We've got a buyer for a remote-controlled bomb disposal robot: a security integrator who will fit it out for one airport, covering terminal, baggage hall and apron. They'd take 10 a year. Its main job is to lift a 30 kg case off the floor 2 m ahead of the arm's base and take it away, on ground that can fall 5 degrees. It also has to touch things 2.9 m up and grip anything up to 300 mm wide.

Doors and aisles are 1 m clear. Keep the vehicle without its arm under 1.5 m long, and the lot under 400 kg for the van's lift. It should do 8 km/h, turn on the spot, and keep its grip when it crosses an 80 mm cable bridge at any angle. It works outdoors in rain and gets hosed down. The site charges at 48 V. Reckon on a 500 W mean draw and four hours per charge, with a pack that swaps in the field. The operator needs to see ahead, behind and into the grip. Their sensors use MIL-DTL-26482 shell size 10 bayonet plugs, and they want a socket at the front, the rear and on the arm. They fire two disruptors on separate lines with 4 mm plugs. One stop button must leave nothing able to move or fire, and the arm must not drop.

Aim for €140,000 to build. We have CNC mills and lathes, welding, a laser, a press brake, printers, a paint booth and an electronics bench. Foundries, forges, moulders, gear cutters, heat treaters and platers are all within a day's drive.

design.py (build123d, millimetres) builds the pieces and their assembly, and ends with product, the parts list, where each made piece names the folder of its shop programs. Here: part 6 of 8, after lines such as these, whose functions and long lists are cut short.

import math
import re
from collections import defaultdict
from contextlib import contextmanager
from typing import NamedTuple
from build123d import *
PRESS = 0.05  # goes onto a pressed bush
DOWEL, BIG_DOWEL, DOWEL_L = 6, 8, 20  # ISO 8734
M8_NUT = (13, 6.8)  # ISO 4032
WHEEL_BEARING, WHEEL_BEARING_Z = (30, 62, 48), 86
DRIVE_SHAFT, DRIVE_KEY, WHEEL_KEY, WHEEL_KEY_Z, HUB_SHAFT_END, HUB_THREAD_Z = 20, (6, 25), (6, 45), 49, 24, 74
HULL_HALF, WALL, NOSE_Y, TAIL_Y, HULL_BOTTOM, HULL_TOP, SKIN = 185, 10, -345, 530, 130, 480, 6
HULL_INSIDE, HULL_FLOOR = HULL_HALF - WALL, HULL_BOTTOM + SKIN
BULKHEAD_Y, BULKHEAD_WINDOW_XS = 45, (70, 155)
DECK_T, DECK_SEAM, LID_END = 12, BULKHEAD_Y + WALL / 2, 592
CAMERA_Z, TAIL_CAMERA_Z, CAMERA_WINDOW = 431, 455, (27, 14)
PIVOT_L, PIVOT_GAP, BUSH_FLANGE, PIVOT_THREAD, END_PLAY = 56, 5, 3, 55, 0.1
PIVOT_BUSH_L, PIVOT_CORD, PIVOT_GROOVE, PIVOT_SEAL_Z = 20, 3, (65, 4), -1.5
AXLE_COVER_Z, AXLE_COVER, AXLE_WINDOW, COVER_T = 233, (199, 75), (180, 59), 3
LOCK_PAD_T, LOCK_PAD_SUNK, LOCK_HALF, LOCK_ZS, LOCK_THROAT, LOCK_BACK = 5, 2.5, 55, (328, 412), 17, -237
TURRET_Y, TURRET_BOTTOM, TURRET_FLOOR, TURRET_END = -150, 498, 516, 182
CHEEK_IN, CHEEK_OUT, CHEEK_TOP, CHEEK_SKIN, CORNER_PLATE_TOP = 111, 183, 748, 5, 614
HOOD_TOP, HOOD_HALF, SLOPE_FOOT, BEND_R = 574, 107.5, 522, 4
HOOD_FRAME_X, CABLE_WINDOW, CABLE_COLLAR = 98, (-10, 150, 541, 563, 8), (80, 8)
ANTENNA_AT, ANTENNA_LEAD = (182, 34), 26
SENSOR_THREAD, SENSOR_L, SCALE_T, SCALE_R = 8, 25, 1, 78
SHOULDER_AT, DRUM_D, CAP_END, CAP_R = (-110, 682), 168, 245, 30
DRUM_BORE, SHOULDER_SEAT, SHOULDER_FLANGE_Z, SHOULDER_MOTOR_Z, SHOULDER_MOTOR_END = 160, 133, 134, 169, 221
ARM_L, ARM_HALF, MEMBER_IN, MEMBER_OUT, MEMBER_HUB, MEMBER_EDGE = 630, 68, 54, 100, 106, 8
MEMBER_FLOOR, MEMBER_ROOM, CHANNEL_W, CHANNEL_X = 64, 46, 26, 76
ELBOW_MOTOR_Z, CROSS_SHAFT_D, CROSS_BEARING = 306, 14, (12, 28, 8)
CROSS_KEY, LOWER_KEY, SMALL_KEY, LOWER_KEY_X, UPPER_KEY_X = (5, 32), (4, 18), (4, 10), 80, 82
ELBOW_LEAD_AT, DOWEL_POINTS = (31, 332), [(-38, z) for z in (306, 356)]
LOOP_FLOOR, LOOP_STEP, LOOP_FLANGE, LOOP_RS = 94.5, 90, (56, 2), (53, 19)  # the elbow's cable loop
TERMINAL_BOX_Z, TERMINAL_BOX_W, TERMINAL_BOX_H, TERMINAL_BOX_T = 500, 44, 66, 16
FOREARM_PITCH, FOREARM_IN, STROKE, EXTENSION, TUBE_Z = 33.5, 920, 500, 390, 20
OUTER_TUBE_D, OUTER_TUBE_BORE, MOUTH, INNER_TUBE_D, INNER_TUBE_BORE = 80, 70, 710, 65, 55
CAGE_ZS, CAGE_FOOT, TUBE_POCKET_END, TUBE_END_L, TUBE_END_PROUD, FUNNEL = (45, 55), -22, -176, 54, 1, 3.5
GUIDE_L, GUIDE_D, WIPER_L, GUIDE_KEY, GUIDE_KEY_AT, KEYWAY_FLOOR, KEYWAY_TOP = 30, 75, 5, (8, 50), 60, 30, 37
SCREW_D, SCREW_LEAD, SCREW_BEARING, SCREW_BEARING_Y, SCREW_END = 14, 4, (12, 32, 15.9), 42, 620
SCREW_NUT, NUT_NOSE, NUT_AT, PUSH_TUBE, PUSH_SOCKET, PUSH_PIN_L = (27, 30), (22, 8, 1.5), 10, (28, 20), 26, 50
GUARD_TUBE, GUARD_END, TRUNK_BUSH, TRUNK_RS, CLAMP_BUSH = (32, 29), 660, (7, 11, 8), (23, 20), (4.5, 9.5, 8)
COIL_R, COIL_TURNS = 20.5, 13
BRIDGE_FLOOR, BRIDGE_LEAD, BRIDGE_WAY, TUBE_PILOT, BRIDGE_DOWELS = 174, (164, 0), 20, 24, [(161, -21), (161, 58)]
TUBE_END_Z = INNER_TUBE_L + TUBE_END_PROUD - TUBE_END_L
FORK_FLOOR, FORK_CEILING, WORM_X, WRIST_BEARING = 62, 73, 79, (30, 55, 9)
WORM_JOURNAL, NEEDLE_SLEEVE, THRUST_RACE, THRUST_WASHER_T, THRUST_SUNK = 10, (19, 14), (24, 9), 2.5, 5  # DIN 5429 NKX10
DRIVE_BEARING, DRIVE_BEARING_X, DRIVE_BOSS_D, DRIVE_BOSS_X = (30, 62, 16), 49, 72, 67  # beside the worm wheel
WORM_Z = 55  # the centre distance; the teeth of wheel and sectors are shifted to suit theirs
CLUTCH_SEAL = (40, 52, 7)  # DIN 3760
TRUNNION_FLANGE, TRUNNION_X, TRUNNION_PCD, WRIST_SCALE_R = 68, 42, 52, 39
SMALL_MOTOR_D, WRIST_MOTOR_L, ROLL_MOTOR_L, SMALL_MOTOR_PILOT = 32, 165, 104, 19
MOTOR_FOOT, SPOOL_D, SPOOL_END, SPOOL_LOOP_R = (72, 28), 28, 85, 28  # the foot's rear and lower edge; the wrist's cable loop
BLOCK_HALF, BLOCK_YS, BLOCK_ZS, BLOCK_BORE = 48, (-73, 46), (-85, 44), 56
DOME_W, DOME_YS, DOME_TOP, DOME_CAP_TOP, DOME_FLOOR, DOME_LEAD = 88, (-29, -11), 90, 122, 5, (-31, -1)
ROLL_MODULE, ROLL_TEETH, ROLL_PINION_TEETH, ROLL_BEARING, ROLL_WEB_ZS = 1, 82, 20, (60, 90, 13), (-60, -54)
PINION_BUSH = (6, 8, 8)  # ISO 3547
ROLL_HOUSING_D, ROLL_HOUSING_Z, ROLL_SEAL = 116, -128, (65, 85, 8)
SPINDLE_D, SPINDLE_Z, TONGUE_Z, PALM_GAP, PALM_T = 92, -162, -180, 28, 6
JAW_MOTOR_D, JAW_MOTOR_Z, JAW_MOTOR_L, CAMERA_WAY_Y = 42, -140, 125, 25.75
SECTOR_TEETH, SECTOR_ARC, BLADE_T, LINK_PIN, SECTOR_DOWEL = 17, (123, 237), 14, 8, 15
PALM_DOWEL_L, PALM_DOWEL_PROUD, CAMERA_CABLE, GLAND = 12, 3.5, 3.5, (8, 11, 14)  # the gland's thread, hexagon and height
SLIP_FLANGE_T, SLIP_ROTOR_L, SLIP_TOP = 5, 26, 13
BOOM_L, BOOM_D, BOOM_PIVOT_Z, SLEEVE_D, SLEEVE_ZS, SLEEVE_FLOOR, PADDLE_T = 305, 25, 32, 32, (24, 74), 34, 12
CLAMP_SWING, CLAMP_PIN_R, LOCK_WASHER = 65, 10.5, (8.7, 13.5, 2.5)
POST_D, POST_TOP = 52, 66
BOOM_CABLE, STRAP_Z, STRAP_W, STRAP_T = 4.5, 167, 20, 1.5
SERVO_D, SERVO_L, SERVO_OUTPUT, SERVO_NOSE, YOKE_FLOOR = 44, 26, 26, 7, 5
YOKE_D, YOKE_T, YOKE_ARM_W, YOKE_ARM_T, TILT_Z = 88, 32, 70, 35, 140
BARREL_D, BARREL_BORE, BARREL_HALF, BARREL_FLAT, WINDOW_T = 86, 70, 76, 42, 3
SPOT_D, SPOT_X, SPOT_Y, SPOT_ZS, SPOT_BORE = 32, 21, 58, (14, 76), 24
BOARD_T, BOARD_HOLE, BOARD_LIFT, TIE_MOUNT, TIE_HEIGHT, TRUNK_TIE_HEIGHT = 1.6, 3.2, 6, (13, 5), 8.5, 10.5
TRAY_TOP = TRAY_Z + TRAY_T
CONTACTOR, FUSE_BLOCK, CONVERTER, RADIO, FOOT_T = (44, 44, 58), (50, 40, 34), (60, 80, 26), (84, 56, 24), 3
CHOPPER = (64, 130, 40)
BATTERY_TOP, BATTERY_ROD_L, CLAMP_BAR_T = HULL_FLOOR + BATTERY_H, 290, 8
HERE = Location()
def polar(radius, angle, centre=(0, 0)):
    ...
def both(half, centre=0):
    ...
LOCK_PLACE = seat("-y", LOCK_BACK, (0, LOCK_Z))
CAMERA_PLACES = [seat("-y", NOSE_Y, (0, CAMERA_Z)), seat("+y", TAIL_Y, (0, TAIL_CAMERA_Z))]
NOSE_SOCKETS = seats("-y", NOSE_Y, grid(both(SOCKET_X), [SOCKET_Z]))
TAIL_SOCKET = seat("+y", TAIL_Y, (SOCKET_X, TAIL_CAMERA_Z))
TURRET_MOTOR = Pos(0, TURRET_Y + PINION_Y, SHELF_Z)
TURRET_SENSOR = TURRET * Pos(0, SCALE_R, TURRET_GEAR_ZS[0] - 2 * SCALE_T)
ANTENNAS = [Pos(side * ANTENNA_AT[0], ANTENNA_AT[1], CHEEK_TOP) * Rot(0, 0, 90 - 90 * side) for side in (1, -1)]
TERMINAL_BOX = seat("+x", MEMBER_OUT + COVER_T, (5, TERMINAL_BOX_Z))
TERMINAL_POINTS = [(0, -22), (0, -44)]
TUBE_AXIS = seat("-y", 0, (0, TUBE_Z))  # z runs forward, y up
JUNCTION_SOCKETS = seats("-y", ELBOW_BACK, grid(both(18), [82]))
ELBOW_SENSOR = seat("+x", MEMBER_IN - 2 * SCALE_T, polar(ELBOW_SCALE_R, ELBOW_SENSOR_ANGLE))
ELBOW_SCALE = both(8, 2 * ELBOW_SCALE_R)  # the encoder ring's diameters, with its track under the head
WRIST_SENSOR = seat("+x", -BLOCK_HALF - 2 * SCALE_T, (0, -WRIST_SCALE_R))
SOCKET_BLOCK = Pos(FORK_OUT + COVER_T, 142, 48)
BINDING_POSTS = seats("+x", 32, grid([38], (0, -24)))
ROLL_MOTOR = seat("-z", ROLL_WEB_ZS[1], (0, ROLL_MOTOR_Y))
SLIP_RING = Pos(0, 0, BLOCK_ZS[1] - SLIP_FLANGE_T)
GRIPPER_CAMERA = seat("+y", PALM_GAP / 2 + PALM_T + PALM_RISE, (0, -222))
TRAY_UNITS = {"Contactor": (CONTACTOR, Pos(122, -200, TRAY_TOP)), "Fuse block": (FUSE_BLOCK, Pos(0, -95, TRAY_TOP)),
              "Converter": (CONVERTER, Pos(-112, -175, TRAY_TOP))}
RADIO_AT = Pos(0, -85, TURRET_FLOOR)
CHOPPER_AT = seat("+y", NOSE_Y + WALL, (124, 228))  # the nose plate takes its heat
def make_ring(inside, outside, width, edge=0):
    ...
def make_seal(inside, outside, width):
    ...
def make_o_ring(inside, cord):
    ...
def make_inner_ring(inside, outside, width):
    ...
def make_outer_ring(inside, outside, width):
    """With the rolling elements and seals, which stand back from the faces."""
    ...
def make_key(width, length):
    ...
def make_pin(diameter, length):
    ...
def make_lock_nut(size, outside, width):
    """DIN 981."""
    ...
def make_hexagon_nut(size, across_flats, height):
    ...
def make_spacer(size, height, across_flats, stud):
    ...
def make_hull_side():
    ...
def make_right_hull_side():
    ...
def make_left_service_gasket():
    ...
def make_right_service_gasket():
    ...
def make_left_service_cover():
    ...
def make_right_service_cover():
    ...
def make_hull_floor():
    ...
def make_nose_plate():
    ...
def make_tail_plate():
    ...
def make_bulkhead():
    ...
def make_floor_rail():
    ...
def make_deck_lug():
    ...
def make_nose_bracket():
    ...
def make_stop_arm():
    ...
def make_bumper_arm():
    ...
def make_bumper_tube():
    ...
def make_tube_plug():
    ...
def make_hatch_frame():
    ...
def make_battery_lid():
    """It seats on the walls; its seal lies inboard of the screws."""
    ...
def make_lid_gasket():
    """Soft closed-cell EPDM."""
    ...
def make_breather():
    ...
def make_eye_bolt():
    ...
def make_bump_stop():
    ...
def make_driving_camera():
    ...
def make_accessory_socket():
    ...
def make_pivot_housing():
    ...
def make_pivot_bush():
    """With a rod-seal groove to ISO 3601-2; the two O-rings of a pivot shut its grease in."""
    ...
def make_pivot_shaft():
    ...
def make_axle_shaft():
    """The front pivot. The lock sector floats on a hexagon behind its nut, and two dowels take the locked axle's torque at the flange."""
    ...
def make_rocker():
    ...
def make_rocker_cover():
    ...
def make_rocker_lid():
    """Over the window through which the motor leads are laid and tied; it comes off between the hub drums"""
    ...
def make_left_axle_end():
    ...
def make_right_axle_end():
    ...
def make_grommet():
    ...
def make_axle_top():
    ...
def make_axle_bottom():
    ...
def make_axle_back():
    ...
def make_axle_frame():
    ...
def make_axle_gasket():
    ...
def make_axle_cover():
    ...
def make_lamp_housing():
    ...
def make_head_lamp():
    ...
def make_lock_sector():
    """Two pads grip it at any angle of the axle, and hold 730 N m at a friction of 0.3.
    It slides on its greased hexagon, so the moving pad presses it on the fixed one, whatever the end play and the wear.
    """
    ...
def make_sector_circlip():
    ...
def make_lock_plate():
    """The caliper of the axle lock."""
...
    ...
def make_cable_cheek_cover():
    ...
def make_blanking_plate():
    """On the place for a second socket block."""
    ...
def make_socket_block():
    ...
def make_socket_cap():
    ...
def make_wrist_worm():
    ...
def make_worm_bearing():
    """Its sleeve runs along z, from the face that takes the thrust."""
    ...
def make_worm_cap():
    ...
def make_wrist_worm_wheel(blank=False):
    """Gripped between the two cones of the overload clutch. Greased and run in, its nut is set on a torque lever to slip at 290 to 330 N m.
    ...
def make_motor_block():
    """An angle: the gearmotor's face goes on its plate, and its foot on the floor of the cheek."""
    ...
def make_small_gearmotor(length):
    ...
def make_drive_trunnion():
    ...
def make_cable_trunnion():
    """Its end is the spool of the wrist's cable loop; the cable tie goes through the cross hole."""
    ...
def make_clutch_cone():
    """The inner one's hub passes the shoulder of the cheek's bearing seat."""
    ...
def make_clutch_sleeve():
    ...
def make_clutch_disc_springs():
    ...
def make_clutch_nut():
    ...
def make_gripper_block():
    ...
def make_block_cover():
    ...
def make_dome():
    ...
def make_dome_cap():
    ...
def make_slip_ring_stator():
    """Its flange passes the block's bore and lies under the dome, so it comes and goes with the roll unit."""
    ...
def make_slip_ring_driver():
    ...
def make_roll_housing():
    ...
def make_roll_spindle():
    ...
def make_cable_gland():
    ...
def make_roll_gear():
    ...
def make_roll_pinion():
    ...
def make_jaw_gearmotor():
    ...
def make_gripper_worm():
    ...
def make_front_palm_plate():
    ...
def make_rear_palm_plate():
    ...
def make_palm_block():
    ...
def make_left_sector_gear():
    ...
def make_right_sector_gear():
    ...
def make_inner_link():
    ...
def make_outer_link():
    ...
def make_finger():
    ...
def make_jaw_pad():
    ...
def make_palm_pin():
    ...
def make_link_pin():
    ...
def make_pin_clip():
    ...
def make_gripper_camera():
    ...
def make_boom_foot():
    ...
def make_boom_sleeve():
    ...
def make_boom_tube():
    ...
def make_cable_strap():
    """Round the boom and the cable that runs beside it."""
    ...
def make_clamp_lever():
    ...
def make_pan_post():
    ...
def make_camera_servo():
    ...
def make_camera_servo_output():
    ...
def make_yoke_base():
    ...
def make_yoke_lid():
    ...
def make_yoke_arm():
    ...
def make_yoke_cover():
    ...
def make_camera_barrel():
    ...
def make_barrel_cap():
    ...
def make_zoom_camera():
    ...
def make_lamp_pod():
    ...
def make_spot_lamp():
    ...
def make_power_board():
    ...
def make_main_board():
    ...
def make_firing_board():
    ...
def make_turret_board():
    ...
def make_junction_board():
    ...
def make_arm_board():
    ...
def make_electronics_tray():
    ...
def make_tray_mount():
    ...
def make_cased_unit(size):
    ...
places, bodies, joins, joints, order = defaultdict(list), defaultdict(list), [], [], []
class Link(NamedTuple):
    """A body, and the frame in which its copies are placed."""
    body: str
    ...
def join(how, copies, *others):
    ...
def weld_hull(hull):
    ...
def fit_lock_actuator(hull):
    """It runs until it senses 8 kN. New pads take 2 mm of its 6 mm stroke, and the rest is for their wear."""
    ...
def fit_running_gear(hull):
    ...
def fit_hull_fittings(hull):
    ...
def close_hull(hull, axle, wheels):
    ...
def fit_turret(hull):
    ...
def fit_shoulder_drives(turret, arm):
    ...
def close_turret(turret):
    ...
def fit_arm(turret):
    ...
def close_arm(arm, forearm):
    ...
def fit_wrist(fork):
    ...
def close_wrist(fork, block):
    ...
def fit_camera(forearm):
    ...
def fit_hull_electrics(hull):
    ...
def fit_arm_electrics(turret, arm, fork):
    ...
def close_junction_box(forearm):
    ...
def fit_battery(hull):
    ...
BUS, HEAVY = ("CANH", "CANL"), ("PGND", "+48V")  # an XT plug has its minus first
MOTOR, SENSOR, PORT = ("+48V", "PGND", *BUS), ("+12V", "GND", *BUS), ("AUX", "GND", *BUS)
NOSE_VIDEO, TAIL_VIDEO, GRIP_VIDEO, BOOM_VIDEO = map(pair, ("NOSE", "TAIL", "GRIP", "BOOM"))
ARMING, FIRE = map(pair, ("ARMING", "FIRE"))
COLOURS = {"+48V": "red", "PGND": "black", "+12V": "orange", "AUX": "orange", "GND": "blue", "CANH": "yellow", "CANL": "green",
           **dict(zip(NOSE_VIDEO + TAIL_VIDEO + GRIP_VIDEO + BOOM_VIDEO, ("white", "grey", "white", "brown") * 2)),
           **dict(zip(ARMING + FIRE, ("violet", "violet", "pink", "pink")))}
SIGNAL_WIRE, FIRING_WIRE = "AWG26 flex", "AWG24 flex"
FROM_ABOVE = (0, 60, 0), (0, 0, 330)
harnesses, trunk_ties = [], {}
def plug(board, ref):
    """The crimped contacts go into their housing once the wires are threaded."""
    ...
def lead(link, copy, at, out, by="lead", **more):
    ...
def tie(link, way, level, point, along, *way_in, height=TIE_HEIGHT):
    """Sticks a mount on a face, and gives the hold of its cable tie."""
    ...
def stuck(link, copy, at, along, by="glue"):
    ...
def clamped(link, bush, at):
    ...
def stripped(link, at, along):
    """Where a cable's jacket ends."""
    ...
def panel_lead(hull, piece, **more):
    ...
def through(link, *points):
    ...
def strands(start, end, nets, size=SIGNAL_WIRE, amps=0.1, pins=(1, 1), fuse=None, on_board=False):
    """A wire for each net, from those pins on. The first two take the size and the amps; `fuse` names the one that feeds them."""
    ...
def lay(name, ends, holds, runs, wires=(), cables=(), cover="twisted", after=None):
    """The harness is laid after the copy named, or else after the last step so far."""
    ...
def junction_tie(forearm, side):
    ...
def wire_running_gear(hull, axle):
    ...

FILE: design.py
def wire_supply(hull):
    fuses, contactor, converter = (hull.at(TRAY_UNITS[name][1]) for name in ("Fuse block", "Contactor", "Converter"))
    heavy = [("BAT", "battery.2", "isolator.1", "red"), ("BAT_ON", "isolator.2", "inlet.1", "red"),
             ("PGND", "battery.1", "inlet.2", "black")]
    wall = ("Hull side-1", "-x")
    lay("Battery leads",
        {"battery": lead(hull, "Battery-1", (50, 450, BATTERY_TOP), "+z", "XT90", after="Battery-1"),
         "isolator": panel_lead(hull, "Isolator", pitch=9),
         "inlet": lead(fuses, "Fuse block-1", (0, 12, FUSE_BLOCK[2]), "+z", "ferrule", pitch=12)},
        {**{name: tie(hull, wall, HULL_INSIDE, (y, 350), "+y", (-40, 0, 0), FROM_ABOVE[1]) for name, y in (("rear", 340), ("middle", 140))},
         "window": tie(hull, ("Bulkhead-1", "-x"), BULKHEAD_WINDOW_XS[1], (DECK_SEAM, 340), "+y", *FROM_ABOVE, height=TRUNK_TIE_HEIGHT)},
        [["battery", [85, 440, 452], [140, 415, 400], "rear", "middle", "window", [70, -70, 300], "inlet"], ["isolator", "rear"]],
        [[net, a, b, f"AWG12 silicone {colour}", 25] for net, a, b, colour in heavy], cover=None)
    lay("Charging lead",
        {"battery": lead(hull, "Battery-1", (50, 480, BATTERY_TOP), "+z", "XT60", after="Battery-1"),
         "socket": panel_lead(hull, "Charging socket", pitch=9)},
        {"wall": tie(hull, wall, HULL_INSIDE, (480, 370), "+z", (-40, 0, 0), FROM_ABOVE[1])},
        [["battery", [90, 480, 452], [150, 480, 425], "wall", [162, 462, 300], [145, 435, 265], "socket"]],
        [[net, f"battery.{pin}", f"socket.{pin}", f"AWG14 silicone {colour}", 12]
         for pin, net, colour in ((1, "CHARGE_N", "black"), (2, "CHARGE_P", "red"))], cover=None)
    heavy = [("BAT_FUSED", "outlet.1", "contacts.1", "red"), ("+48V", "contacts.2", "power.2", "red"),
             ("PGND", "outlet.2", "power.1", "black")]
    lay("Drive supply",
        {"outlet": lead(fuses, "Fuse block-1", (12, -12, FUSE_BLOCK[2]), "+z", "ferrule", pitch=10), "power": plug("Power board-1", "J1"),
         "contacts": lead(contactor, "Contactor-1", (0, 0, CONTACTOR[2]), "+z", "ferrule", pitch=18)},
        {"wall": tie(hull, wall, HULL_INSIDE, (-160, 310), "+z")},
        [["outlet", [40, -125, 310], [130, -155, 355], "wall", "contacts"], ["wall", "power"]],
        [[net, a, b, f"AWG12 silicone {colour}", 23] for net, a, b, colour in heavy], cover=None)
    lay("Brake chopper",
        {"chopper": lead(hull.at(CHOPPER_AT), "Brake chopper-1", (15, 20, CHOPPER[2]), "+z", "ferrule", pitch=10),
         "power": plug("Power board-1", "J12")},
        {"tray": tie(hull, ("Electronics tray-1", "+z"), TRAY_TOP, (156, -165), "+y", FROM_ABOVE[1], height=TRUNK_TIE_HEIGHT)},
        [["chopper", [155, -235, 190], "tray", [162, -138, 200], [158, -128, 240], "power"]],
        strands("power", "chopper", HEAVY, "AWG12 silicone", 10), cover=None)
    lay("Converter feed",
        {"fuse": lead(fuses, "Fuse block-1", (-12, -12, FUSE_BLOCK[2]), "+z", "ferrule", pitch=6),
         "converter": lead(converter, "Converter-1", (14, -20, CONVERTER[2]), "+z", "ferrule", pitch=6)}, {},
        [["fuse", [-50, -150, 240], "converter"]],
        [["BAT_5A", "fuse.1", "converter.1", "AWG18 red", 2.5], ["PGND", "fuse.2", "converter.2", "AWG18 black", 2.5]])
    lay("Logic supply", {"converter": lead(converter, "Converter-1", (-14, 20, CONVERTER[2]), "+z", "ferrule", pitch=6),
                         "main": plug("Main board-1", "J1")}, {},
        [["converter", [-126, -128, 230], "main"]], strands("converter", "main", SENSOR[:2], "AWG16", 9))
    lay("Board link", {"main": plug("Main board-1", "J14"), "power": plug("Power board-1", "J11")},
        {"tray": tie(hull, ("Electronics tray-1", "+z"), TRAY_TOP, (0, -123), "+x")},
        [["main", [-48, -110, 205], "tray", [45, -123, 200], "power"]], strands("main", "power", BUS))
    lay("Axle lock", {"power": plug("Power board-1", "J10"), "motor": lead(hull.at(LOCK_PLACE), "Lock actuator-1", (75, -16, -38), "-y")}, {},
        [["power", [76, -170, 275], "motor"]], strands("power", "motor", MOTOR, "AWG20", 1.5, fuse="F9"))
    lay("Contactor coil", {"main": plug("Main board-1", "J4"), "coil": lead(contactor, "Contactor-1", (-CONTACTOR[0] / 2, 0, 30), "-x")},
        {"tray": tie(hull, ("Electronics tray-1", "+z"), TRAY_TOP, (-46, -135), "+y")},
        [["main", [-48, -70, 205], "tray", [-20, -172, 200], [50, -195, 200], "coil"]],
        [["STOP", "main.1", "coil.1", "AWG22 orange", 0.25], ["COIL", "main.2", "coil.2", "AWG22 brown", 0.25]])

def wire_hull(hull, axle):
    wire_running_gear(hull, axle)
    wire_supply(hull)
    wall = ("Right hull side-1", "+x")
    sockets = [lead(hull.at(place), f"Accessory socket-{k}", (0, 0, -12), "-z", "solder", pitch=1.6)
               for k, place in enumerate(NOSE_SOCKETS + [TAIL_SOCKET], 1)]
    cameras = [lead(hull.at(place), f"Driving camera-{k}", (1 - CAMERA_WINDOW[0], 0, -21), "-x")
               for k, place in enumerate(CAMERA_PLACES, 1)]
    lay("Nose",
        {"camera": cameras[0], "right": sockets[0], "left": sockets[1], **{ref: plug("Main board-1", ref) for ref in ("J7", "J8", "J9")}},
        {"plate": tie(hull, ("Lock plate-1", "+z"), LOCK_ZS[1], (0, -285), "+x", FROM_ABOVE[1]),
         "front": tie(hull, wall, -HULL_INSIDE, (-288, 330), "+z"),
         "rear": tie(hull, ("Electronics tray-1", "+z"), TRAY_TOP, (-158, -122), "+y", FROM_ABOVE[1])},
        [["left", [85, -295, 420], "plate", [-125, -286, 400], "front", [-166, -282, 225], [-162, -235, 182], "rear", [-160, -92, 215], "J7"],
         ["camera", [-130, -300, 400], "front"], ["right", "front"], ["rear", [-162, -84, 217], "J8"], ["rear", [-164, -74, 219], "J9"]],
        strands("J7", "camera", SENSOR + NOSE_VIDEO, amps=0.4, fuse="F2")
        + strands("J8", "left", PORT, "AWG24 flex", 1.5) + strands("J9", "right", PORT, "AWG24 flex", 1.5))
    lay("Tail",
        {"camera": cameras[1], "socket": sockets[2], "stop": panel_lead(hull, "Stop button", pitch=8),
         "key": panel_lead(hull, "Arming switch", pitch=8), **{ref: plug("Main board-1", ref) for ref in ("J3", "J11", "J12")}},
        {**{name: tie(hull, ("Tail plate-1", "-y"), TAIL_Y - WALL, (x, 420), "+x", (0, -60, 0), FROM_ABOVE[1])
            for name, x in (("plate", 20), ("corner", -110))},
         **{name: tie(hull, wall, -HULL_INSIDE, at, "+y", (40, 0, 0), FROM_ABOVE[1])
            for name, at in (("rear", (400, 380)), ("middle", (200, 350)))},
         "window": tie(hull, ("Bulkhead-1", "+x"), -BULKHEAD_WINDOW_XS[1], (BULKHEAD_Y + WALL / 2, 270), "+y", *FROM_ABOVE)},
        [["socket", [90, 497, 440], "plate", "corner", [-150, 485, 405], "rear", "middle", "window", "J12"], ["camera", "corner"],
         ["stop", "rear"], ["key", "rear"], ["window", "J11"], ["window", "J3"]],
        strands("J11", "camera", SENSOR + TAIL_VIDEO, amps=0.4, fuse="F2") + strands("J12", "socket", PORT, "AWG24 flex", 1.5)
        + [[net, f"J3.{pin}", end, f"AWG22 {colour}", 0.45] for pin, (net, end, colour) in enumerate(
            (("+12V_F4", "stop.1", "orange"), ("STOP", "stop.2", "brown"), ("STOP", "key.1", "brown"), ("KEYED", "key.2", "violet")), 1)])
    tray = ("Electronics tray-1", "+z"), TRAY_TOP
    trunk_ties.update(signals=tie(hull, *tray, (-16, -137), "+x"), tray=tie(hull, *tray, (38, TURRET_Y), "+x", height=TRUNK_TIE_HEIGHT))


def wire_turret(hull, turret, arm):
    """Gives the holds and the run from each hood frame through the drum into its side member."""
    lay("Turret encoder", {"head": lead(hull.at(TURRET_SENSOR), "Encoder head-1", (0, 0, -SENSOR_L), "-z"),
                           "main": plug("Main board-1", "J10")},
        {"motor": stuck(hull, "Turret gearmotor-1", (0, -60.5, 320), "+z", "tape")},
        [["head", "motor", [-80, -55, 250], "main"]], strands("main", "head", SENSOR, fuse="F2"))
    lay("Turret motor", {"power": plug("Power board-1", "J5"),
                         "motor": lead(hull.at(TURRET_MOTOR), "Turret gearmotor-1", (0, -33, -115), "-y")}, {},
        [["power", [50, -85, 255], "motor"]], strands("power", "motor", MOTOR, "AWG16 PTFE", 4.6, fuse="F4"))
    floor = ("Turret floor-1", "+z")
    lay("Turret trunk",
        {"power": plug("Power board-1", "J4"), "main": plug("Main board-1", "J2"), "arming": plug("Main board-1", "J5"),
         **{ref: plug("Turret board-1", ref) for ref in ("J1", "J2", "J3")}},
        {"signals": trunk_ties["signals"], "tray": trunk_ties["tray"],
         "floor": tie(turret, floor, TURRET_FLOOR, (0, 70), "+y", height=TRUNK_TIE_HEIGHT)},
        [["power", [62, -112, 240], [66, -144, 205], "tray", *through(turret, (0, 0, 220), (-12, 10, 350), (0, 0, 495), (0, 26, 535)),
          "floor", *through(turret, (0, 96, 548), (0, 108, 564)), "J1"],
         ["main", [-62, -122, 215], "signals", [40, -133, 185], [64, -140, 190], "tray"],
         ["arming", [-52, -80, 220], [-50, -126, 205], "signals"],
         ["floor", *through(turret, (-14, 95, 552)), "J2"], ["floor", *through(turret, (14, 94, 546)), "J3"]],
        strands("power", "J1", HEAVY, "AWG12 silicone", 18, fuse="F3", on_board=True)
        + strands("main", "J2", SENSOR + NOSE_VIDEO + TAIL_VIDEO, "AWG20 flex", 4, fuse="F3", on_board=True)
        + strands("main", "J2", SENSOR[:2], "AWG22 flex", 1.3, (9, 9), "RADIO")
        + strands("arming", "J3", ARMING, FIRING_WIRE))
    radio = turret.at(RADIO_AT)
    lay("Radio", {"radio": lead(radio, "Radio-1", (RADIO[0] / 2, 0, 15), "+x", "JST PH 12"), "turret": plug("Turret board-1", "J11")},
        {"floor": tie(turret, floor, TURRET_FLOOR, (72, 30), "+y")},
        [["radio", *through(turret, (80, -55, 530)), "floor", *through(turret, (30, 125, 556)), "turret"]],
        strands("turret", "radio", SENSOR + NOSE_VIDEO + TAIL_VIDEO + GRIP_VIDEO + BOOM_VIDEO, "AWG24 flex", 1.3, fuse="RADIO"))
    ways, (y, z) = {}, SHOULDER_AT
    for k, (side, name) in enumerate(((1, "Left"), (-1, "Right")), 1):
        out = "+x" if side > 0 else "-x"
        lay(f"{name} antenna", {"radio": lead(radio, "Radio-1", (side * 32, RADIO[1] / 2 - 0.5, 16), "+y", "SMA"),
                                "antenna": lead(turret.at(ANTENNAS[k - 1]), f"Antenna-{k}", (-ANTENNA_LEAD, 0, 0), "-z")}, {},
            [["radio", *through(turret, (side * 60, 25, 545), (side * 110, 45, 552), (side * 150, 40, 610), (side * 156, 34, 715)),
              "antenna"]],
            cables=[{"kind": "coax RG316", "d": 2.5, "from": "radio", "to": "antenna", "amps": 0.2}])
        holds = {"window": tie(turret, (f"Hood frame-{k}", "-x" if side > 0 else "+x"), side * HOOD_FRAME_X, (110, 530), "+y"),
                 "drum": tie(turret, (f"Shoulder motor stator-{k}", out), side * SHOULDER_MOTOR_END, (y + 36, z), "+y"),
                 "member": tie(arm, (f"Side member-{k}", out), side * MEMBER_FLOOR, (20, 235), "+z")}
        ways[side] = holds, ["window", *through(turret, (side * 104, 68, 552), (side * 150, 40, 615), (side * 168, 5, z)),
                             *through(turret, (side * 169, y + 78, z + 5), (side * 190, y + 66, z + 3), (side * SHOULDER_MOTOR_END, y + 62, z)), "drum",
                             *through(arm, (side * (SHOULDER_MOTOR_END + 2), 8, 0), (side * 190, 0, 0), (side * 95, 0, 0), (side * 68, 0, 22),
                                      (side * 66, 0, 140), (side * 71, 6, 185)), "member"]
        lay(f"{name} shoulder motor",
            {"turret": plug("Turret board-1", "J5" if side > 0 else "J4"),
             "motor": lead(turret, f"Shoulder motor stator-{k}", (side * (SHOULDER_MOTOR_Z + 3), y + 65.3, z - 4), "+y")},
            {"floor": tie(turret, floor, TURRET_FLOOR, (side * 76, 72), "+y")},
            [["turret", *through(turret, (side * 66, 112, 560)), "floor",
              *through(turret, (side * 84, 44, 540), (side * 110, 30, 552), (side * 145, 18, 610), (side * 158, 0, z - 6)), "motor"]],
            strands("turret", "motor", MOTOR, "AWG18 PTFE", 4.6, fuse=name.upper()))
    lay("Shoulder encoder",
        {"turret": plug("Turret board-1", "J12"), "head": lead(turret, "Encoder head-2", (CHEEK_IN + 14, y + SCALE_R + 4, z), "+y")},
        {"frame": tie(turret, ("Hood frame-1", "-x"), HOOD_FRAME_X, (160, 556), "+y")},
        [["turret", *through(turret, (36, 174, 550), (74, 177, 556)), "frame",
          *through(turret, (103, 138, 554), (126, 122, 564), (125, 80, 620), (125, 10, z)), "head"]],
        strands("turret", "head", SENSOR, fuse="SHOULDER"))
    return ways


def spiral(link, start, end, turns):
    """A loop about the link's x, from one (x, radius, angle) to another."""
    count = round(8 * turns)
    shares = [k / count for k in range(count)]
    return through(link, *[(x, *polar(radius, angle)) for x, radius, angle in
                           ([a + (b - a) * share for a, b in zip(start, end)] for share in shares)])


def wire_terminals(name, board, terminals, jacket, holds, run):
    """The screen goes to the board's ground, and ends with the jacket at the terminals."""
    wires = [[net, a, b, f"{FIRING_WIRE} {COLOURS[net]}", 0.1] for pin, (net, terminal) in enumerate(zip(FIRE, terminals), 1)
             for a, b in ((f"board.{pin}", f"start.{pin}"), (f"end.{pin}", f"{terminal}.1"))]
    lay(name, {"board": plug(board, "J2"), **terminals, **dict(zip(("start", "end"), jacket))}, holds,
        [["board", "start"], ["start", *run, "end"], *[["end", terminal] for terminal in terminals]],
        wires + [["GND", "board.3", "start.3", f"{FIRING_WIRE} {COLOURS['GND']}", 0.1]],
        [{"kind": "1x2x0.2 screened twisted pair", "d": 3, "from": "start", "to": "end",
          "cores": [[net, str(pin), str(pin), COLOURS[net], 0.1] for pin, net in enumerate((*FIRE, "GND"), 1)]}])


def wire_lower_arm(turret, arm, forearm, ways):
    """The trunk crosses the elbow as a clock spring: it winds and unwinds on the loop tray, and nothing twists it."""
    holds, run = ways[1]
    box, (y, z) = arm.at(TERMINAL_BOX), ELBOW_LEAD_AT
    lay("Elbow motor", {"turret": plug("Turret board-1", "J6"), "arming": plug("Turret board-1", "J7"),
                        "firing": plug("Firing board-1", "J1"), "motor": lead(arm, "Elbow gearmotor-1", (6, 21, z), "+y")},
        holds,
        [["turret", *through(turret, (58, 150, 563), (86, 145, 538)), *run,
          *through(arm, (72, 38, z - 30), (72, y + 2, z - 5), (58, y, z), (25, y, z)), "motor"],
         ["arming", *through(turret, (60, 163, 545), (86, 148, 534)), "window"],
         ["member", *through(arm, (78, 19, 258), (93, 10, 252), (95, -10, 220)), "firing"]],
        strands("turret", "motor", MOTOR, "AWG18 silicone", 9, fuse="ELBOW")
        + strands("arming", "firing", SENSOR + ARMING, fuse="FIRING", on_board=True))
    wire_terminals("Arm terminals", "Firing board-1",
                   {f"socket{k}": lead(box, f"Firing socket-{k}", (*point, TERMINAL_BOX_T - 5), "-z", "solder")
                    for k, point in enumerate(TERMINAL_POINTS, 1)},
                   [stripped(arm, (88, -30, 290), "+z"), stripped(arm, (84, 3, 455), "+z")],
                   {"floor": tie(arm, ("Side member-1", "+x"), MEMBER_FLOOR, (-8, 415), "+z")},
                   [*through(arm, (78, -39, 326), (73, -34, 365)), "floor"])
    holds, run = ways[-1]
    holds.update({name: tie(arm, ("Side member-2", "-x"), -MEMBER_FLOOR, (-38, z), "+z") for name, z in (("middle", 385), ("upper", 520))})
    (outer, inner), level = LOOP_RS, -LOOP_FLOOR - TIE_HEIGHT
    holds["tray"] = tie(arm, ("Loop tray-1", "-x"), -LOOP_STEP, (-outer, ARM_L), "+z")
    holds["sleeve"] = tie(forearm, ("Elbow cable sleeve-1", "-x"), -LOOP_FLOOR, (0, inner), "+y")
    loop = spiral(arm.at(Pos(0, 0, ARM_L)), (level + 3, outer, 135), (level, inner + 6, FOREARM_PITCH - 270), 1)
    holds["box"] = junction_tie(forearm, -1)
    lay("Elbow trunk", {**{ref: plug("Turret board-1", ref) for ref in ("J8", "J9", "J10")},
                        **{ref: plug("Junction board-1", ref) for ref in ("J1", "J2", "J3")}}, holds,
        [["J8", *through(turret, (-62, 148, 560), (-86, 143, 538)), *run, *through(arm, (-74, -5, 268), (-74, -38, 305)), "middle", "upper",
          *through(arm, (-92, -39, 568), (-95, -47, 600)), "tray", *loop, "sleeve",
          *through(forearm, (level, 12, 14), (level + 1, 11, 4), (level + 8, 1, 0), (-80, 0, 0), (-16, 0, 0)),
          *through(forearm, (-5, 20, -10), (-5, 70, -12), (-16, 100, -17), (-28, 120, -12)), "box", *through(forearm, (-30, 112, 44)), "J1"],
         ["J9", *through(turret, (-58, 161, 556), (-86, 147, 536)), "window"], ["box", *through(forearm, (-24, 112, 48)), "J2"],
         ["J10", *through(turret, (-45, 174, 548), (-86, 151, 534)), "window"], ["box", "J3"]],
        strands("J8", "J1", HEAVY, "AWG16 silicone", 11.1, fuse="FOREARM", on_board=True)
        + strands("J9", "J2", SENSOR + GRIP_VIDEO + BOOM_VIDEO, "AWG20 flex", 4) + strands("J10", "J3", ARMING, FIRING_WIRE))


def wire_telescope(forearm, fork):
    """A spiral cable, whose set keeps its turns even on the guard tube."""
    tube = forearm.at(TUBE_AXIS)
    socket = CAGE_ZS[1] + EXTENSION + TUBE_END_Z
    start, end = CAGE_ZS[1] + 30, socket - 30
    coil = [(*polar(COIL_R, 60 * k - 90), start + (end - start) * k / (6 * COIL_TURNS)) for k in range(6 * COIL_TURNS + 1)]

    def cores(power, signals, to_power, to_signals, pins, on_board=False):
        return (strands(power, to_power, MOTOR[:2], "1 mm2 PTFE", 8.8, fuse="FORK", on_board=on_board)
                + strands(signals, to_signals, SENSOR + GRIP_VIDEO + ARMING, "AWG24 PTFE", 1, pins, "FORK", on_board))

    lay("Telescope trunk",
        {**{ref: plug("Junction board-1", ref) for ref in ("J4", "J5")}, **{ref: plug("Arm board-1", ref) for ref in ("J1", "J2")},
         "rear": stripped(forearm, (4, -10, -6), "-y"), "front": stripped(fork, (0, BRIDGE_FLOOR + 2, -TRUNK_RS[1]), "-y")},
        {"box": junction_tie(forearm, 1), "cage": clamped(tube, "Trunk bush-1", (0, -TRUNK_RS[0], CAGE_ZS[0])),
         "end": clamped(tube, "Trunk bush-2", (0, -TRUNK_RS[1], socket + TUBE_END_L - TRUNK_BUSH[2])),
         "cheek": {**stuck(fork, "Cable cheek-1", (-56, BRIDGE_LEAD[0], 7), "+x"), "after": "Arm board-1"}},
        [["J4", *through(forearm, (30, 116, 44)), "box", *through(forearm, (28, 120, -12), (16, 100, -17), (5, 70, -12), (6, 20, -11)), "rear"],
         ["J5", *through(forearm, (22, 122, 50)), "box"], ["rear", "cage", *through(tube, *coil), "end", "front"],
         ["front", *through(fork, (-8, 160, -12), (-36, 163, 5)), "cheek", *through(fork, (-80, 162, 12), (-92, 154, 30)), "J1"],
         ["cheek", *through(fork, (-82, 160, 14), (-92, 150, 56)), "J2"]],
        cores("J4", "J5", "rear", "rear", (1, 3)) + cores("front", "front", "J1", "J2", (3, 1), True),
        [{"kind": "2x1.0 + 4x2x0.2 PUR flex spiral cable", "d": TRUNK_BUSH[0], "from": "rear", "to": "front",
          "cores": [[net, str(pin), str(pin), f"{size.split()[-1]} {1 if pin < 3 else 0.2} mm2", amps]
                    for pin, (net, _, _, size, amps) in enumerate(cores(*[""] * 4, (1, 1)), 1)]}])


def wire_forearm(forearm):
    lay("Telescope motor", {"junction": plug("Junction board-1", "J6"),
                            "motor": lead(forearm, "Telescope gearmotor-1", (0, 110, TUBE_Z + 21), "+z")}, {},
        [["junction", "motor"]], strands("junction", "motor", MOTOR, "AWG22 flex", 2.3, fuse="TELESCOPE"))
    for k, (ref, nets, size, amps, fuse) in enumerate((("J8", SENSOR, SIGNAL_WIRE, 0.5, "ELBOW"),
                                                       ("J7", SENSOR + BOOM_VIDEO, "AWG22 flex", 2.6, "BOOM"))):
        socket = lead(forearm.at(JUNCTION_SOCKETS[k]), f"Accessory socket-{4 + k}", (0, 0, -12), "-z", "solder", pitch=1.6)
        lay(f"Junction socket {k + 1}", {"junction": plug("Junction board-1", ref), "socket": socket}, {},
            [["junction", "socket"]], strands("junction", "socket", nets, size, amps, fuse=fuse))
    lay("Elbow encoder", {"junction": plug("Junction board-1", "J9"),
                          "head": lead(forearm.at(ELBOW_SENSOR), "Encoder head-3", (0, 0, -SENSOR_L), "-z")}, {},
        [["head", *through(forearm, (3, -16, 57), (0, 24, 54), (0, 80, 54), (14, 112, 52)), "junction"]],
        strands("junction", "head", SENSOR, fuse="FORK"))


def wire_arm(hull, turret, arm, forearm, fork, block):
    wire_lower_arm(turret, arm, forearm, wire_turret(hull, turret, arm))
    wire_forearm(forearm)
    floor, sockets = ("Cable cheek-1", "-x"), fork.at(SOCKET_BLOCK)
    posts = {colour: lead(sockets.at(place), f"{colour} binding post-1", (0, 0, -5), "-z", "solder")
             for colour, place in zip(("Red", "Black"), BINDING_POSTS)}
    lay("Drive cheek", {**{ref: plug("Arm board-1", ref) for ref in ("J3", "J4", "J5")}, "firing": plug("Firing board-2", "J1"),
                        "motor": lead(fork, "Wrist gearmotor-1", (WORM_X, 195, WORM_Z - SMALL_MOTOR_D / 2), "-z"),
                        "socket": lead(sockets, "Accessory socket-6", (16, 12, 0), "+y", "solder", pitch=1.6)},
        {name: stuck(fork, cheek, (x, BRIDGE_LEAD[0], -7), "+x") for name, cheek, x in (("right", "Cable cheek-1", -56), ("left", "Drive cheek-1", 56))},
        [["J3", *through(fork, (-94, 138, 28), (-85, 160, 0)), "right", "left", *through(fork, (76, 178, 2)), "motor"],
         ["J4", *through(fork, (-86, 138, 8)), "right"], ["J5", *through(fork, (-86, 146, 10)), "right"],
         ["left", *through(fork, (100, 172, 22), (116, 172, 42)), "socket"], ["left", *through(fork, (78, 162, -6), (93, 153, -2)), "firing"]],
        strands("J3", "motor", MOTOR, "AWG20 flex", 4.2, fuse="WRIST") + strands("J4", "socket", SENSOR, amps=0.5, fuse="WRIST")
        + strands("J5", "firing", SENSOR + ARMING, fuse="FIRING", on_board=True))
    wire_terminals("Wrist terminals", "Firing board-2", posts, [stripped(fork, (93, 92, 12), "+y"), stripped(fork, (92, 162, 20), "+y")], {}, [])
    lay("Wrist encoder", {"fork": plug("Arm board-1", "J6"),
                          "head": lead(fork.at(WRIST_SENSOR), "Encoder head-4", (0, 0, -SENSOR_L), "-z")},
        {"floor": tie(fork, floor, -FORK_FLOOR, (62, -19), "+y")},
        [["fork", *through(fork, (-88, 92, 5)), "floor", *through(fork, (-86, 22, -26)), "head"]], strands("fork", "head", SENSOR))
    # The trunk crosses the wrist in about one and a half loose turns round the trunnion, which open and close; from the spool's tie on, it is part of the gripper.
    spool = (7 - SPOOL_END, SPOOL_D / 2 + 2.4, -630)
    loop = spiral(block, (-FORK_FLOOR - 5, SPOOL_LOOP_R, -45), (spool[0], SPOOL_LOOP_R - 7, spool[2]), 2)
    lay("Wrist trunk", {"fork": plug("Arm board-1", "J7"),
                        "ring": lead(block.at(SLIP_RING), "Slip ring stator-1", (0, 0, SLIP_TOP), "+z", "JST PA 8", fitted_in_place=True),
                        "motor": lead(block.at(ROLL_MOTOR), "Roll gearmotor-1", (0, 0, -ROLL_MOTOR_L), "-z")},
        {"floor": tie(fork, floor, -FORK_FLOOR, (52, 6), "+y"), "dome": clamped(block, "Strain relief bush-1", (*DOME_LEAD, BLOCK_ZS[1])),
         "spool": {"tie": "Cable trunnion-1", "at": block.point(spool[0], *polar(*spool[1:])), "along": block.way("+y")},
         "branch": {"at": block.point(*DOME_LEAD, BLOCK_ZS[1] + 24), "along": block.way("+z")}},
        [["fork", *through(fork, (-90, 78, 24)), "floor", *loop, "spool",
          *through(block, (-85, 13, 11), (-90, 10, 0), (-84, 2, -3), (-72, 0, 0), (-42, 0, 0), (-32, 0, 16)), "dome", "branch",
          *through(block, (-16, -1, 92)), "ring"], ["branch", *through(block, (-16, -24, 94), (0, -48, 66)), "motor"]],
        strands("fork", "ring", MOTOR, "AWG22 flex", 2.3, fuse="JAWS") + strands("fork", "ring", SENSOR[:2] + GRIP_VIDEO, amps=0.3, pins=(5, 5))
        + strands("fork", "motor", MOTOR[:2], "AWG22 flex", 2.3, (9, 1), "ROLL") + strands("ring", "motor", BUS, pins=(3, 3)))


def wire_palm(palm):
    """The camera's own cable enters the spindle through a gland, and its jacket ends inside. Both leads share the ring's ways for the bus."""
    back, beside, nets = JAW_MOTOR_Z + JAW_MOTOR_L, JAW_MOTOR_D / 2 + 2, SENSOR + GRIP_VIDEO
    tags = [lead(palm.at(SLIP_RING), "Slip ring rotor-1", (0, y, -SLIP_ROTOR_L), "-z", "solder", pitch=1.4) for y in both(1.5)]
    lay("Jaw motor", {"ring": tags[0], "motor": lead(palm, "Jaw gearmotor-1", (0, -8, back), "+z")}, {},
        [["ring", *through(palm, (-9, -6, back + 17), (-11, 6, back + 13), (2, 11, back + 9), (12, 0, back + 11), (5, -8, back + 10)), "motor"]],
        strands("ring", "motor", MOTOR, "AWG22 PTFE", 2.3, fuse="JAWS"))
    lay("Palm", {"ring": tags[1], "jacket": stripped(palm, (0, beside, back - 20), "+z"),
                 "camera": lead(palm.at(GRIPPER_CAMERA), "Gripper camera-1", (0, -17, 3), "-y")},
        {"case": stuck(palm, "Jaw gearmotor-1", (0, beside, back - 34), "+z", "tape"),
         "gland": clamped(palm, "Cable gland-1", (0, CAMERA_WAY_Y, SPINDLE_Z - 8))},
        [["ring", *through(palm, (0, 10, back + 19), (0, 23, back + 14), (0, 25.5, back - 2)), "jacket"],
         ["jacket", "case", *through(palm, (0, CAMERA_WAY_Y, -72), (0, CAMERA_WAY_Y, SPINDLE_Z + 15)), "gland", "camera"]],
        strands("ring", "jacket", nets, amps=0.3),
        [{"kind": "3x2x0.14 PUR cable", "d": CAMERA_CABLE, "from": "jacket", "to": "camera",
          "cores": [[net, str(pin), str(pin), COLOURS[net], 0.3 if pin < 3 else 0.1] for pin, net in enumerate(nets, 1)]}])


def wire_camera(forearm, boom, post, yoke, barrel):
    beside, threaded, nets = -(BOOM_D + BOOM_CABLE) / 2, {"fitted_in_place": True}, SENSOR + BOOM_VIDEO
    join("tie", boom.put("Cable strap", None, Pos(0, 0, STRAP_Z), in_place="wound"), ["Boom tube-1"])
    lay("Boom", {"socket": lead(forearm.at(JUNCTION_SOCKETS[1]), "Accessory socket-5", (0, 0, 11), "+z", "M12 8", amps=7, **threaded),
                 "servo": lead(post, "Camera servo output-1", (0, 0, POST_TOP), "-z")},
        {name: {"tie": "Boom tube-1", "at": boom.point(beside, 0, z), "along": boom.way("+z")} for name, z in (("lower", 100), ("upper", STRAP_Z))},
        [["socket", *through(forearm, (25, -80, 95), (10, -190, 100)), *through(boom, (-24, 14, 55)), "lower", "upper",
          *through(post, (-45, 10, -15), (-30, 42, 28), (0, 34, POST_TOP - 21), (0, 10, POST_TOP - 19)), "servo"]],
        cables=[{"kind": "3x2x0.25 grey robot cable", "d": BOOM_CABLE, "from": "socket", "to": "servo",
                 "cores": [[net, str(k), str(k), COLOURS[net], 2.6 if k < 3 else 0.1] for k, net in enumerate(nets, 1)]}])
    lay("Yoke", {"pan": lead(yoke, "Camera servo-1", (-SERVO_D / 2, 0, 18), "-x"),
                 "tilt": lead(yoke, "Camera servo-2", (-62, 0, TILT_Z - SERVO_D / 2), "-z", "JST XH 6", **threaded)}, {},
        [["pan", *through(yoke, (-48, 0, 19), (-64, 0, 45)), "tilt"]], strands("pan", "tilt", nets, "AWG24 flex", 1.8),
        after="Lamp pod-1")
    # Both leads of the zoom camera reach out of the barrel's rear, where they are plugged; their slack lies round the camera's neck.
    lay("Zoom camera", {"tilt": lead(barrel, "Camera servo output-2", (-BARREL_FLAT, 0, 0), "+x"),
                        "camera": lead(barrel, "Zoom camera-1", (-17, 0, 36), "-x", "JST GH 6", **threaded)}, {},
        [["tilt", *through(barrel, (-26, -8, -4), (-8, -27, 0), (0, -28, 20), (-16, -24, 34), (-28, -8, 36)), "camera"]],
        strands("tilt", "camera", nets, amps=0.9), after="Lamp pod-1")
    lamps = {f"lamp{k}": lead(barrel, f"Spot lamp-{k}", (x, SPOT_Y, SPOT_ZS[1] - 12), "-z", "solder")
             for k, x in enumerate(both(SPOT_X), 1)}
    lay("Spot lamps", {"camera": lead(barrel, "Zoom camera-1", (17, 0, 36), "+x", "JST GH 4", **threaded), **lamps},
        {"hole": stuck(barrel, "Camera barrel-1", (0, 38, 41.5), "+y")},
        [["camera", *through(barrel, (28, 2, 18), (26, 6, -16), (17, 20, -24), (6, 26, -10), (2, 26, 28)), "hole", "lamp1"], ["hole", "lamp2"]],
        [[net, f"camera.{2 * k + pin}", f"{lamp}.{pin}", f"{SIGNAL_WIRE} {colour}", 0.25]
         for k, lamp in enumerate(lamps) for pin, net, colour in ((1, "SPOT", "orange"), (2, "GND", "blue"))], after="Lamp pod-1")


if __name__ == "__main__":
    hull = Link("hull", HERE)
    weld_hull(hull)
    axle, wheels = fit_running_gear(hull)
    fit_hull_fittings(hull)
    fit_hull_electrics(hull)
    fit_lock_actuator(hull)
    wire_hull(hull, axle)
    turret = fit_turret(hull)
    arm, forearm, fork = fit_arm(turret)
    fit_shoulder_drives(turret, arm)
    block, palm = fit_wrist(fork)
    fit_arm_electrics(turret, arm, fork)
    wire_arm(hull, turret, arm, forearm, fork, block)
    close_junction_box(forearm)
    close_wrist(fork, block)
    close_arm(arm, forearm)
    close_turret(turret)
    boom, post, yoke, barrel = fit_camera(forearm)
    wire_camera(forearm, boom, post, yoke, barrel)
    fit_battery(hull)
    close_hull(hull, axle, wheels)
    boom_pins = [copy for copy in bodies[boom.body] if copy.startswith("Dowel")]

    hull_side = make_hull_side()
    right_hull_side = make_right_hull_side()
    left_service_gasket = make_left_service_gasket()
    left_service_cover = make_left_service_cover()
    right_service_gasket = make_right_service_gasket()
    right_service_cover = make_right_service_cover()
    hull_floor = make_hull_floor()
    nose_plate = make_nose_plate()
    tail_plate = make_tail_plate()
    bulkhead = make_bulkhead()
    floor_rail = make_floor_rail()
    deck_lug = make_deck_lug()
    nose_bracket = make_nose_bracket()
    stop_arm = make_stop_arm()
    bumper_arm = make_bumper_arm()
    bumper_tube = make_bumper_tube()
    tube_plug = make_tube_plug()
    hatch_frame = make_hatch_frame()
    battery_lid = make_battery_lid()
    lid_gasket = make_lid_gasket()
    breather = make_breather()
    eye_bolt = make_eye_bolt()
    bump_stop = make_bump_stop()
    nut_m8 = make_hexagon_nut(8, *M8_NUT)
    driving_camera = make_driving_camera()
    accessory_socket = make_accessory_socket()
    pivot_housing = make_pivot_housing()
    pivot_bush = make_pivot_bush()
    pivot_shaft = make_pivot_shaft()
    axle_shaft = make_axle_shaft()
    pivot_seal = make_o_ring(PIVOT_GROOVE[0] - 2 * PIVOT_CORD + 0.4, PIVOT_CORD)
    pivot_nut = make_lock_nut(PIVOT_THREAD, 75, 11)
    rocker = make_rocker()
    rocker_cover = make_rocker_cover()
    rocker_lid = make_rocker_lid()
    left_axle_end = make_left_axle_end()
    right_axle_end = make_right_axle_end()
    grommet = make_grommet()
    axle_top = make_axle_top()
    axle_bottom = make_axle_bottom()
    axle_back = make_axle_back()
    axle_frame = make_axle_frame()
    axle_gasket = make_axle_gasket()
    axle_cover = make_axle_cover()
    lamp_housing = make_lamp_housing()
    head_lamp = make_head_lamp()
    lock_plate = make_lock_plate()
    lock_sector = make_lock_sector()
    sector_circlip = make_sector_circlip()
    lock_pad = make_lock_pad()
    lock_actuator = make_lock_actuator()
    lock_bolt = make_lock_bolt()
    hub_drum = make_hub_drum()
    hub_housing = make_hub_housing()
    hub_shaft = make_hub_shaft()
    wheel_bearing_outer_ring = make_outer_ring(*WHEEL_BEARING)
    wheel_bearing_inner_ring = make_inner_ring(*WHEEL_BEARING)
    hub_circlip = make_hub_circlip()
    hub_seal = make_seal(40, WHEEL_BEARING[1], 7)
    hub_nut = make_lock_nut(25, 38, 7)
    key_6x25 = make_key(*DRIVE_KEY)
    key_6x45 = make_key(*WHEEL_KEY)
    wheel_gearmotor = make_wheel_gearmotor()
    wheel_gearmotor_output = make_wheel_gearmotor_output()
    rim = make_rim()
    tyre = make_tyre()
    turret_deck = make_turret_deck()
    slewing_bearing_outer_ring = make_slewing_bearing_outer_ring()
    slewing_bearing_inner_ring = make_slewing_bearing_inner_ring()
    turret_hub = make_turret_hub()

    turret_seal = make_turret_seal()
    turret_gear = make_turret_gear()
    turret_pinion = make_turret_pinion()
    motor_shelf = make_motor_shelf()
    shelf_shim = make_shelf_shim()
    turret_gearmotor = make_turret_gearmotor()
    turret_gearmotor_shaft = make_turret_gearmotor_shaft()
    encoder_head = make_encoder_head()
    encoder_ring = make_ring(*both(8, 2 * SCALE_R), SCALE_T)
    turret_floor = make_turret_floor()
    left_turret_cheek = make_left_turret_cheek()
    right_turret_cheek = make_right_turret_cheek()
    left_cheek_cover = make_left_cheek_cover()
    right_cheek_cover = make_right_cheek_cover()
    corner_plate = make_corner_plate()
    turret_rib = make_turret_rib()
    hood_frame = make_hood_frame()
    turret_front_plate = make_turret_front_plate()
    turret_hood = make_turret_hood()
    hood_post = make_spacer(5, HOOD_TOP - COVER_T - TURRET_FLOOR, 10, 8)
    antenna = make_antenna()
    shoulder_reducer_case = make_shoulder_reducer_case()
    shoulder_reducer_output = make_shoulder_reducer_output()
    shoulder_reducer_input = make_shoulder_reducer_input()
    shoulder_shim = make_shoulder_shim()
    shoulder_motor_stator = make_shoulder_motor_stator()
    shoulder_motor_rotor = make_shoulder_motor_rotor()
    shoulder_cable_sleeve = make_shoulder_cable_sleeve()
    drum_cap = make_drum_cap()
    side_member = make_side_member()
    channel_cover = make_channel_cover()
    left_arm_cover = make_left_arm_cover()
    right_arm_cover = make_right_arm_cover()
    elbow_cap = make_elbow_cap()
    terminal_box = make_terminal_box()
    firing_socket = make_terminal(3)
    cross_block = make_cross_block()
    dowel_6x20 = make_pin(DOWEL, DOWEL_L)
    dowel_8x20 = make_pin(BIG_DOWEL, DOWEL_L)
    drive_tube = make_drive_tube()
    drive_tube_cap = make_drive_tube_cap()
    elbow_gearmotor = make_elbow_gearmotor()
    elbow_gearmotor_output = make_elbow_gearmotor_output()
    cross_shaft = make_cross_shaft()
    cross_shaft_bearing_outer_ring = make_outer_ring(*CROSS_BEARING)
    cross_shaft_bearing_inner_ring = make_inner_ring(*CROSS_BEARING)
    key_4x10 = make_key(*SMALL_KEY)
    key_4x18 = make_key(*LOWER_KEY)
    key_5x32 = make_key(*CROSS_KEY)
    lower_sprocket = make_lower_sprocket()
    upper_sprocket = make_upper_sprocket()
    sprocket_circlip = make_sprocket_circlip()
    elbow_chain = make_elbow_chain()
    chain_tensioner = make_chain_tensioner()
    elbow_reducer_case = make_elbow_reducer_case()
    elbow_reducer_output = make_elbow_reducer_output()
    elbow_reducer_input = make_elbow_reducer_input()
    loop_tray = make_loop_tray()
    elbow_cable_sleeve = make_elbow_cable_sleeve()
    elbow_encoder_ring = make_ring(*ELBOW_SCALE, SCALE_T)
    elbow_housing = make_elbow_housing()
    accessory_rail = make_accessory_rail()
    junction_box = make_junction_box()
    junction_lid = make_junction_lid()
    telescope_gearmotor = make_telescope_gearmotor()
    telescope_gearmotor_output = make_small_output()
    lead_screw = make_lead_screw()
    lead_screw_nut = make_lead_screw_nut()
    screw_bearing_outer_ring = make_outer_ring(*SCREW_BEARING)
    screw_bearing_inner_ring = make_inner_ring(*SCREW_BEARING)
    screw_lock_nut = make_lock_nut(12, 22, 6)
    bearing_spacer = make_bearing_spacer()
    outer_tube = make_outer_tube()
    guide_key = make_guide_key()
    front_guide_bush = make_front_guide_bush()
    rear_guide_ring = make_rear_guide_ring()
    wiper = make_seal(INNER_TUBE_D, GUIDE_D, WIPER_L)
    inner_tube = make_inner_tube()
    push_tube = make_push_tube()
    cage_plate = make_cage_plate()
    guard_tube = make_guard_tube()
    strain_relief_bush = make_strain_relief_bush(*CLAMP_BUSH)
    trunk_bush = make_strain_relief_bush(*TRUNK_BUSH)
    tube_end = make_tube_end()
    dowel_8x50 = make_pin(BIG_DOWEL, PUSH_PIN_L)
    fork_bridge = make_fork_bridge()
    bridge_cover = make_bridge_cover()
    drive_cheek = make_drive_cheek()
    cable_cheek = make_cable_cheek()
    drive_cheek_cover = make_drive_cheek_cover()
    cable_cheek_cover = make_cable_cheek_cover()
    blanking_plate = make_blanking_plate()
    socket_block = make_socket_block()
    red_binding_post = make_terminal(18)
    black_binding_post = make_terminal(18)
    socket_cap = make_socket_cap()
    wrist_worm = make_wrist_worm()
    worm_bearing = make_worm_bearing()
    worm_bearing_washer = make_ring(WORM_JOURNAL + 0.02, THRUST_RACE[0], THRUST_WASHER_T)
    wrist_bearing_outer_ring = make_outer_ring(*WRIST_BEARING)
    wrist_bearing_inner_ring = make_inner_ring(*WRIST_BEARING)
    wrist_drive_bearing_outer_ring = make_outer_ring(*DRIVE_BEARING)
    wrist_drive_bearing_inner_ring = make_inner_ring(*DRIVE_BEARING)
    worm_cap = make_worm_cap()
    wrist_worm_wheel = make_wrist_worm_wheel()
    motor_block = make_motor_block()
    wrist_gearmotor = make_small_gearmotor(WRIST_MOTOR_L)
    wrist_gearmotor_output = make_small_output()
    drive_trunnion = make_drive_trunnion()
    cable_trunnion = make_cable_trunnion()
    clutch_cone = make_clutch_cone()
    clutch_sleeve = make_clutch_sleeve()
    clutch_seal = make_seal(*CLUTCH_SEAL)
    clutch_disc_springs = make_clutch_disc_springs()
    clutch_nut = make_clutch_nut()
    gripper_block = make_gripper_block()
    block_cover = make_block_cover()
    dome = make_dome()
    dome_cap = make_dome_cap()
    slip_ring_stator = make_slip_ring_stator()
    slip_ring_rotor = make_pin(10, SLIP_ROTOR_L)
    slip_ring_driver = make_slip_ring_driver()
    roll_housing = make_roll_housing()
    roll_bearing_outer_ring = make_outer_ring(*ROLL_BEARING)
    roll_bearing_inner_ring = make_inner_ring(*ROLL_BEARING)
    pinion_bush = make_ring(PINION_BUSH[0] + 0.03, PINION_BUSH[1] + PRESS, PINION_BUSH[2])
    roll_seal = make_seal(*ROLL_SEAL)
    roll_spindle = make_roll_spindle()
    cable_gland = make_cable_gland()
    roll_gear = make_roll_gear()
    roll_pinion = make_roll_pinion()
    roll_gearmotor = make_small_gearmotor(ROLL_MOTOR_L)
    roll_gearmotor_output = make_small_output()
    jaw_gearmotor = make_jaw_gearmotor()
    jaw_gearmotor_output = make_small_output()
    gripper_worm = make_gripper_worm()
    front_palm_plate = make_front_palm_plate()
    rear_palm_plate = make_rear_palm_plate()
    palm_block = make_palm_block()
    dowel_6x12 = make_pin(DOWEL, PALM_DOWEL_L)
    left_sector_gear = make_left_sector_gear()
    right_sector_gear = make_right_sector_gear()
    inner_link = make_inner_link()
    outer_link = make_outer_link()
    finger = make_finger()
    jaw_pad = make_jaw_pad()
    palm_pin = make_palm_pin()
    link_pin = make_link_pin()
    pin_clip = make_pin_clip()
    dowel_8x26 = make_pin(LINK_PIN, 26)
    gripper_camera = make_gripper_camera()
    wrist_encoder_ring = make_ring(*both(7, 2 * WRIST_SCALE_R), SCALE_T)
    boom_foot = make_boom_foot()
    boom_sleeve = make_boom_sleeve()
    wedge_lock_washer = make_ring(*LOCK_WASHER)
    boom_tube = make_boom_tube()
    cable_strap = make_cable_strap()
    clamp_lever = make_clamp_lever()
    pan_post = make_pan_post()
    camera_servo = make_camera_servo()
    camera_servo_output = make_camera_servo_output()
    yoke_base = make_yoke_base()
    yoke_lid = make_yoke_lid()
    yoke_arm = make_yoke_arm()
    yoke_cover = make_yoke_cover()
    camera_barrel = make_camera_barrel()
    barrel_cap = make_barrel_cap()
    zoom_camera = make_zoom_camera()
    camera_window = make_pin(BARREL_BORE + 5.7, WINDOW_T)
    lamp_pod = make_lamp_pod()
    spot_lamp = make_spot_lamp()
    power_board = make_power_board()
    main_board = make_main_board()
    firing_board = make_firing_board()
    turret_board = make_turret_board()
    junction_board = make_junction_board()
    arm_board = make_arm_board()
    board_spacer = make_spacer(3, BOARD_LIFT, 5.5, 4)
    electronics_tray = make_electronics_tray()
    tray_mount = make_tray_mount()
    contactor = make_cased_unit(CONTACTOR)
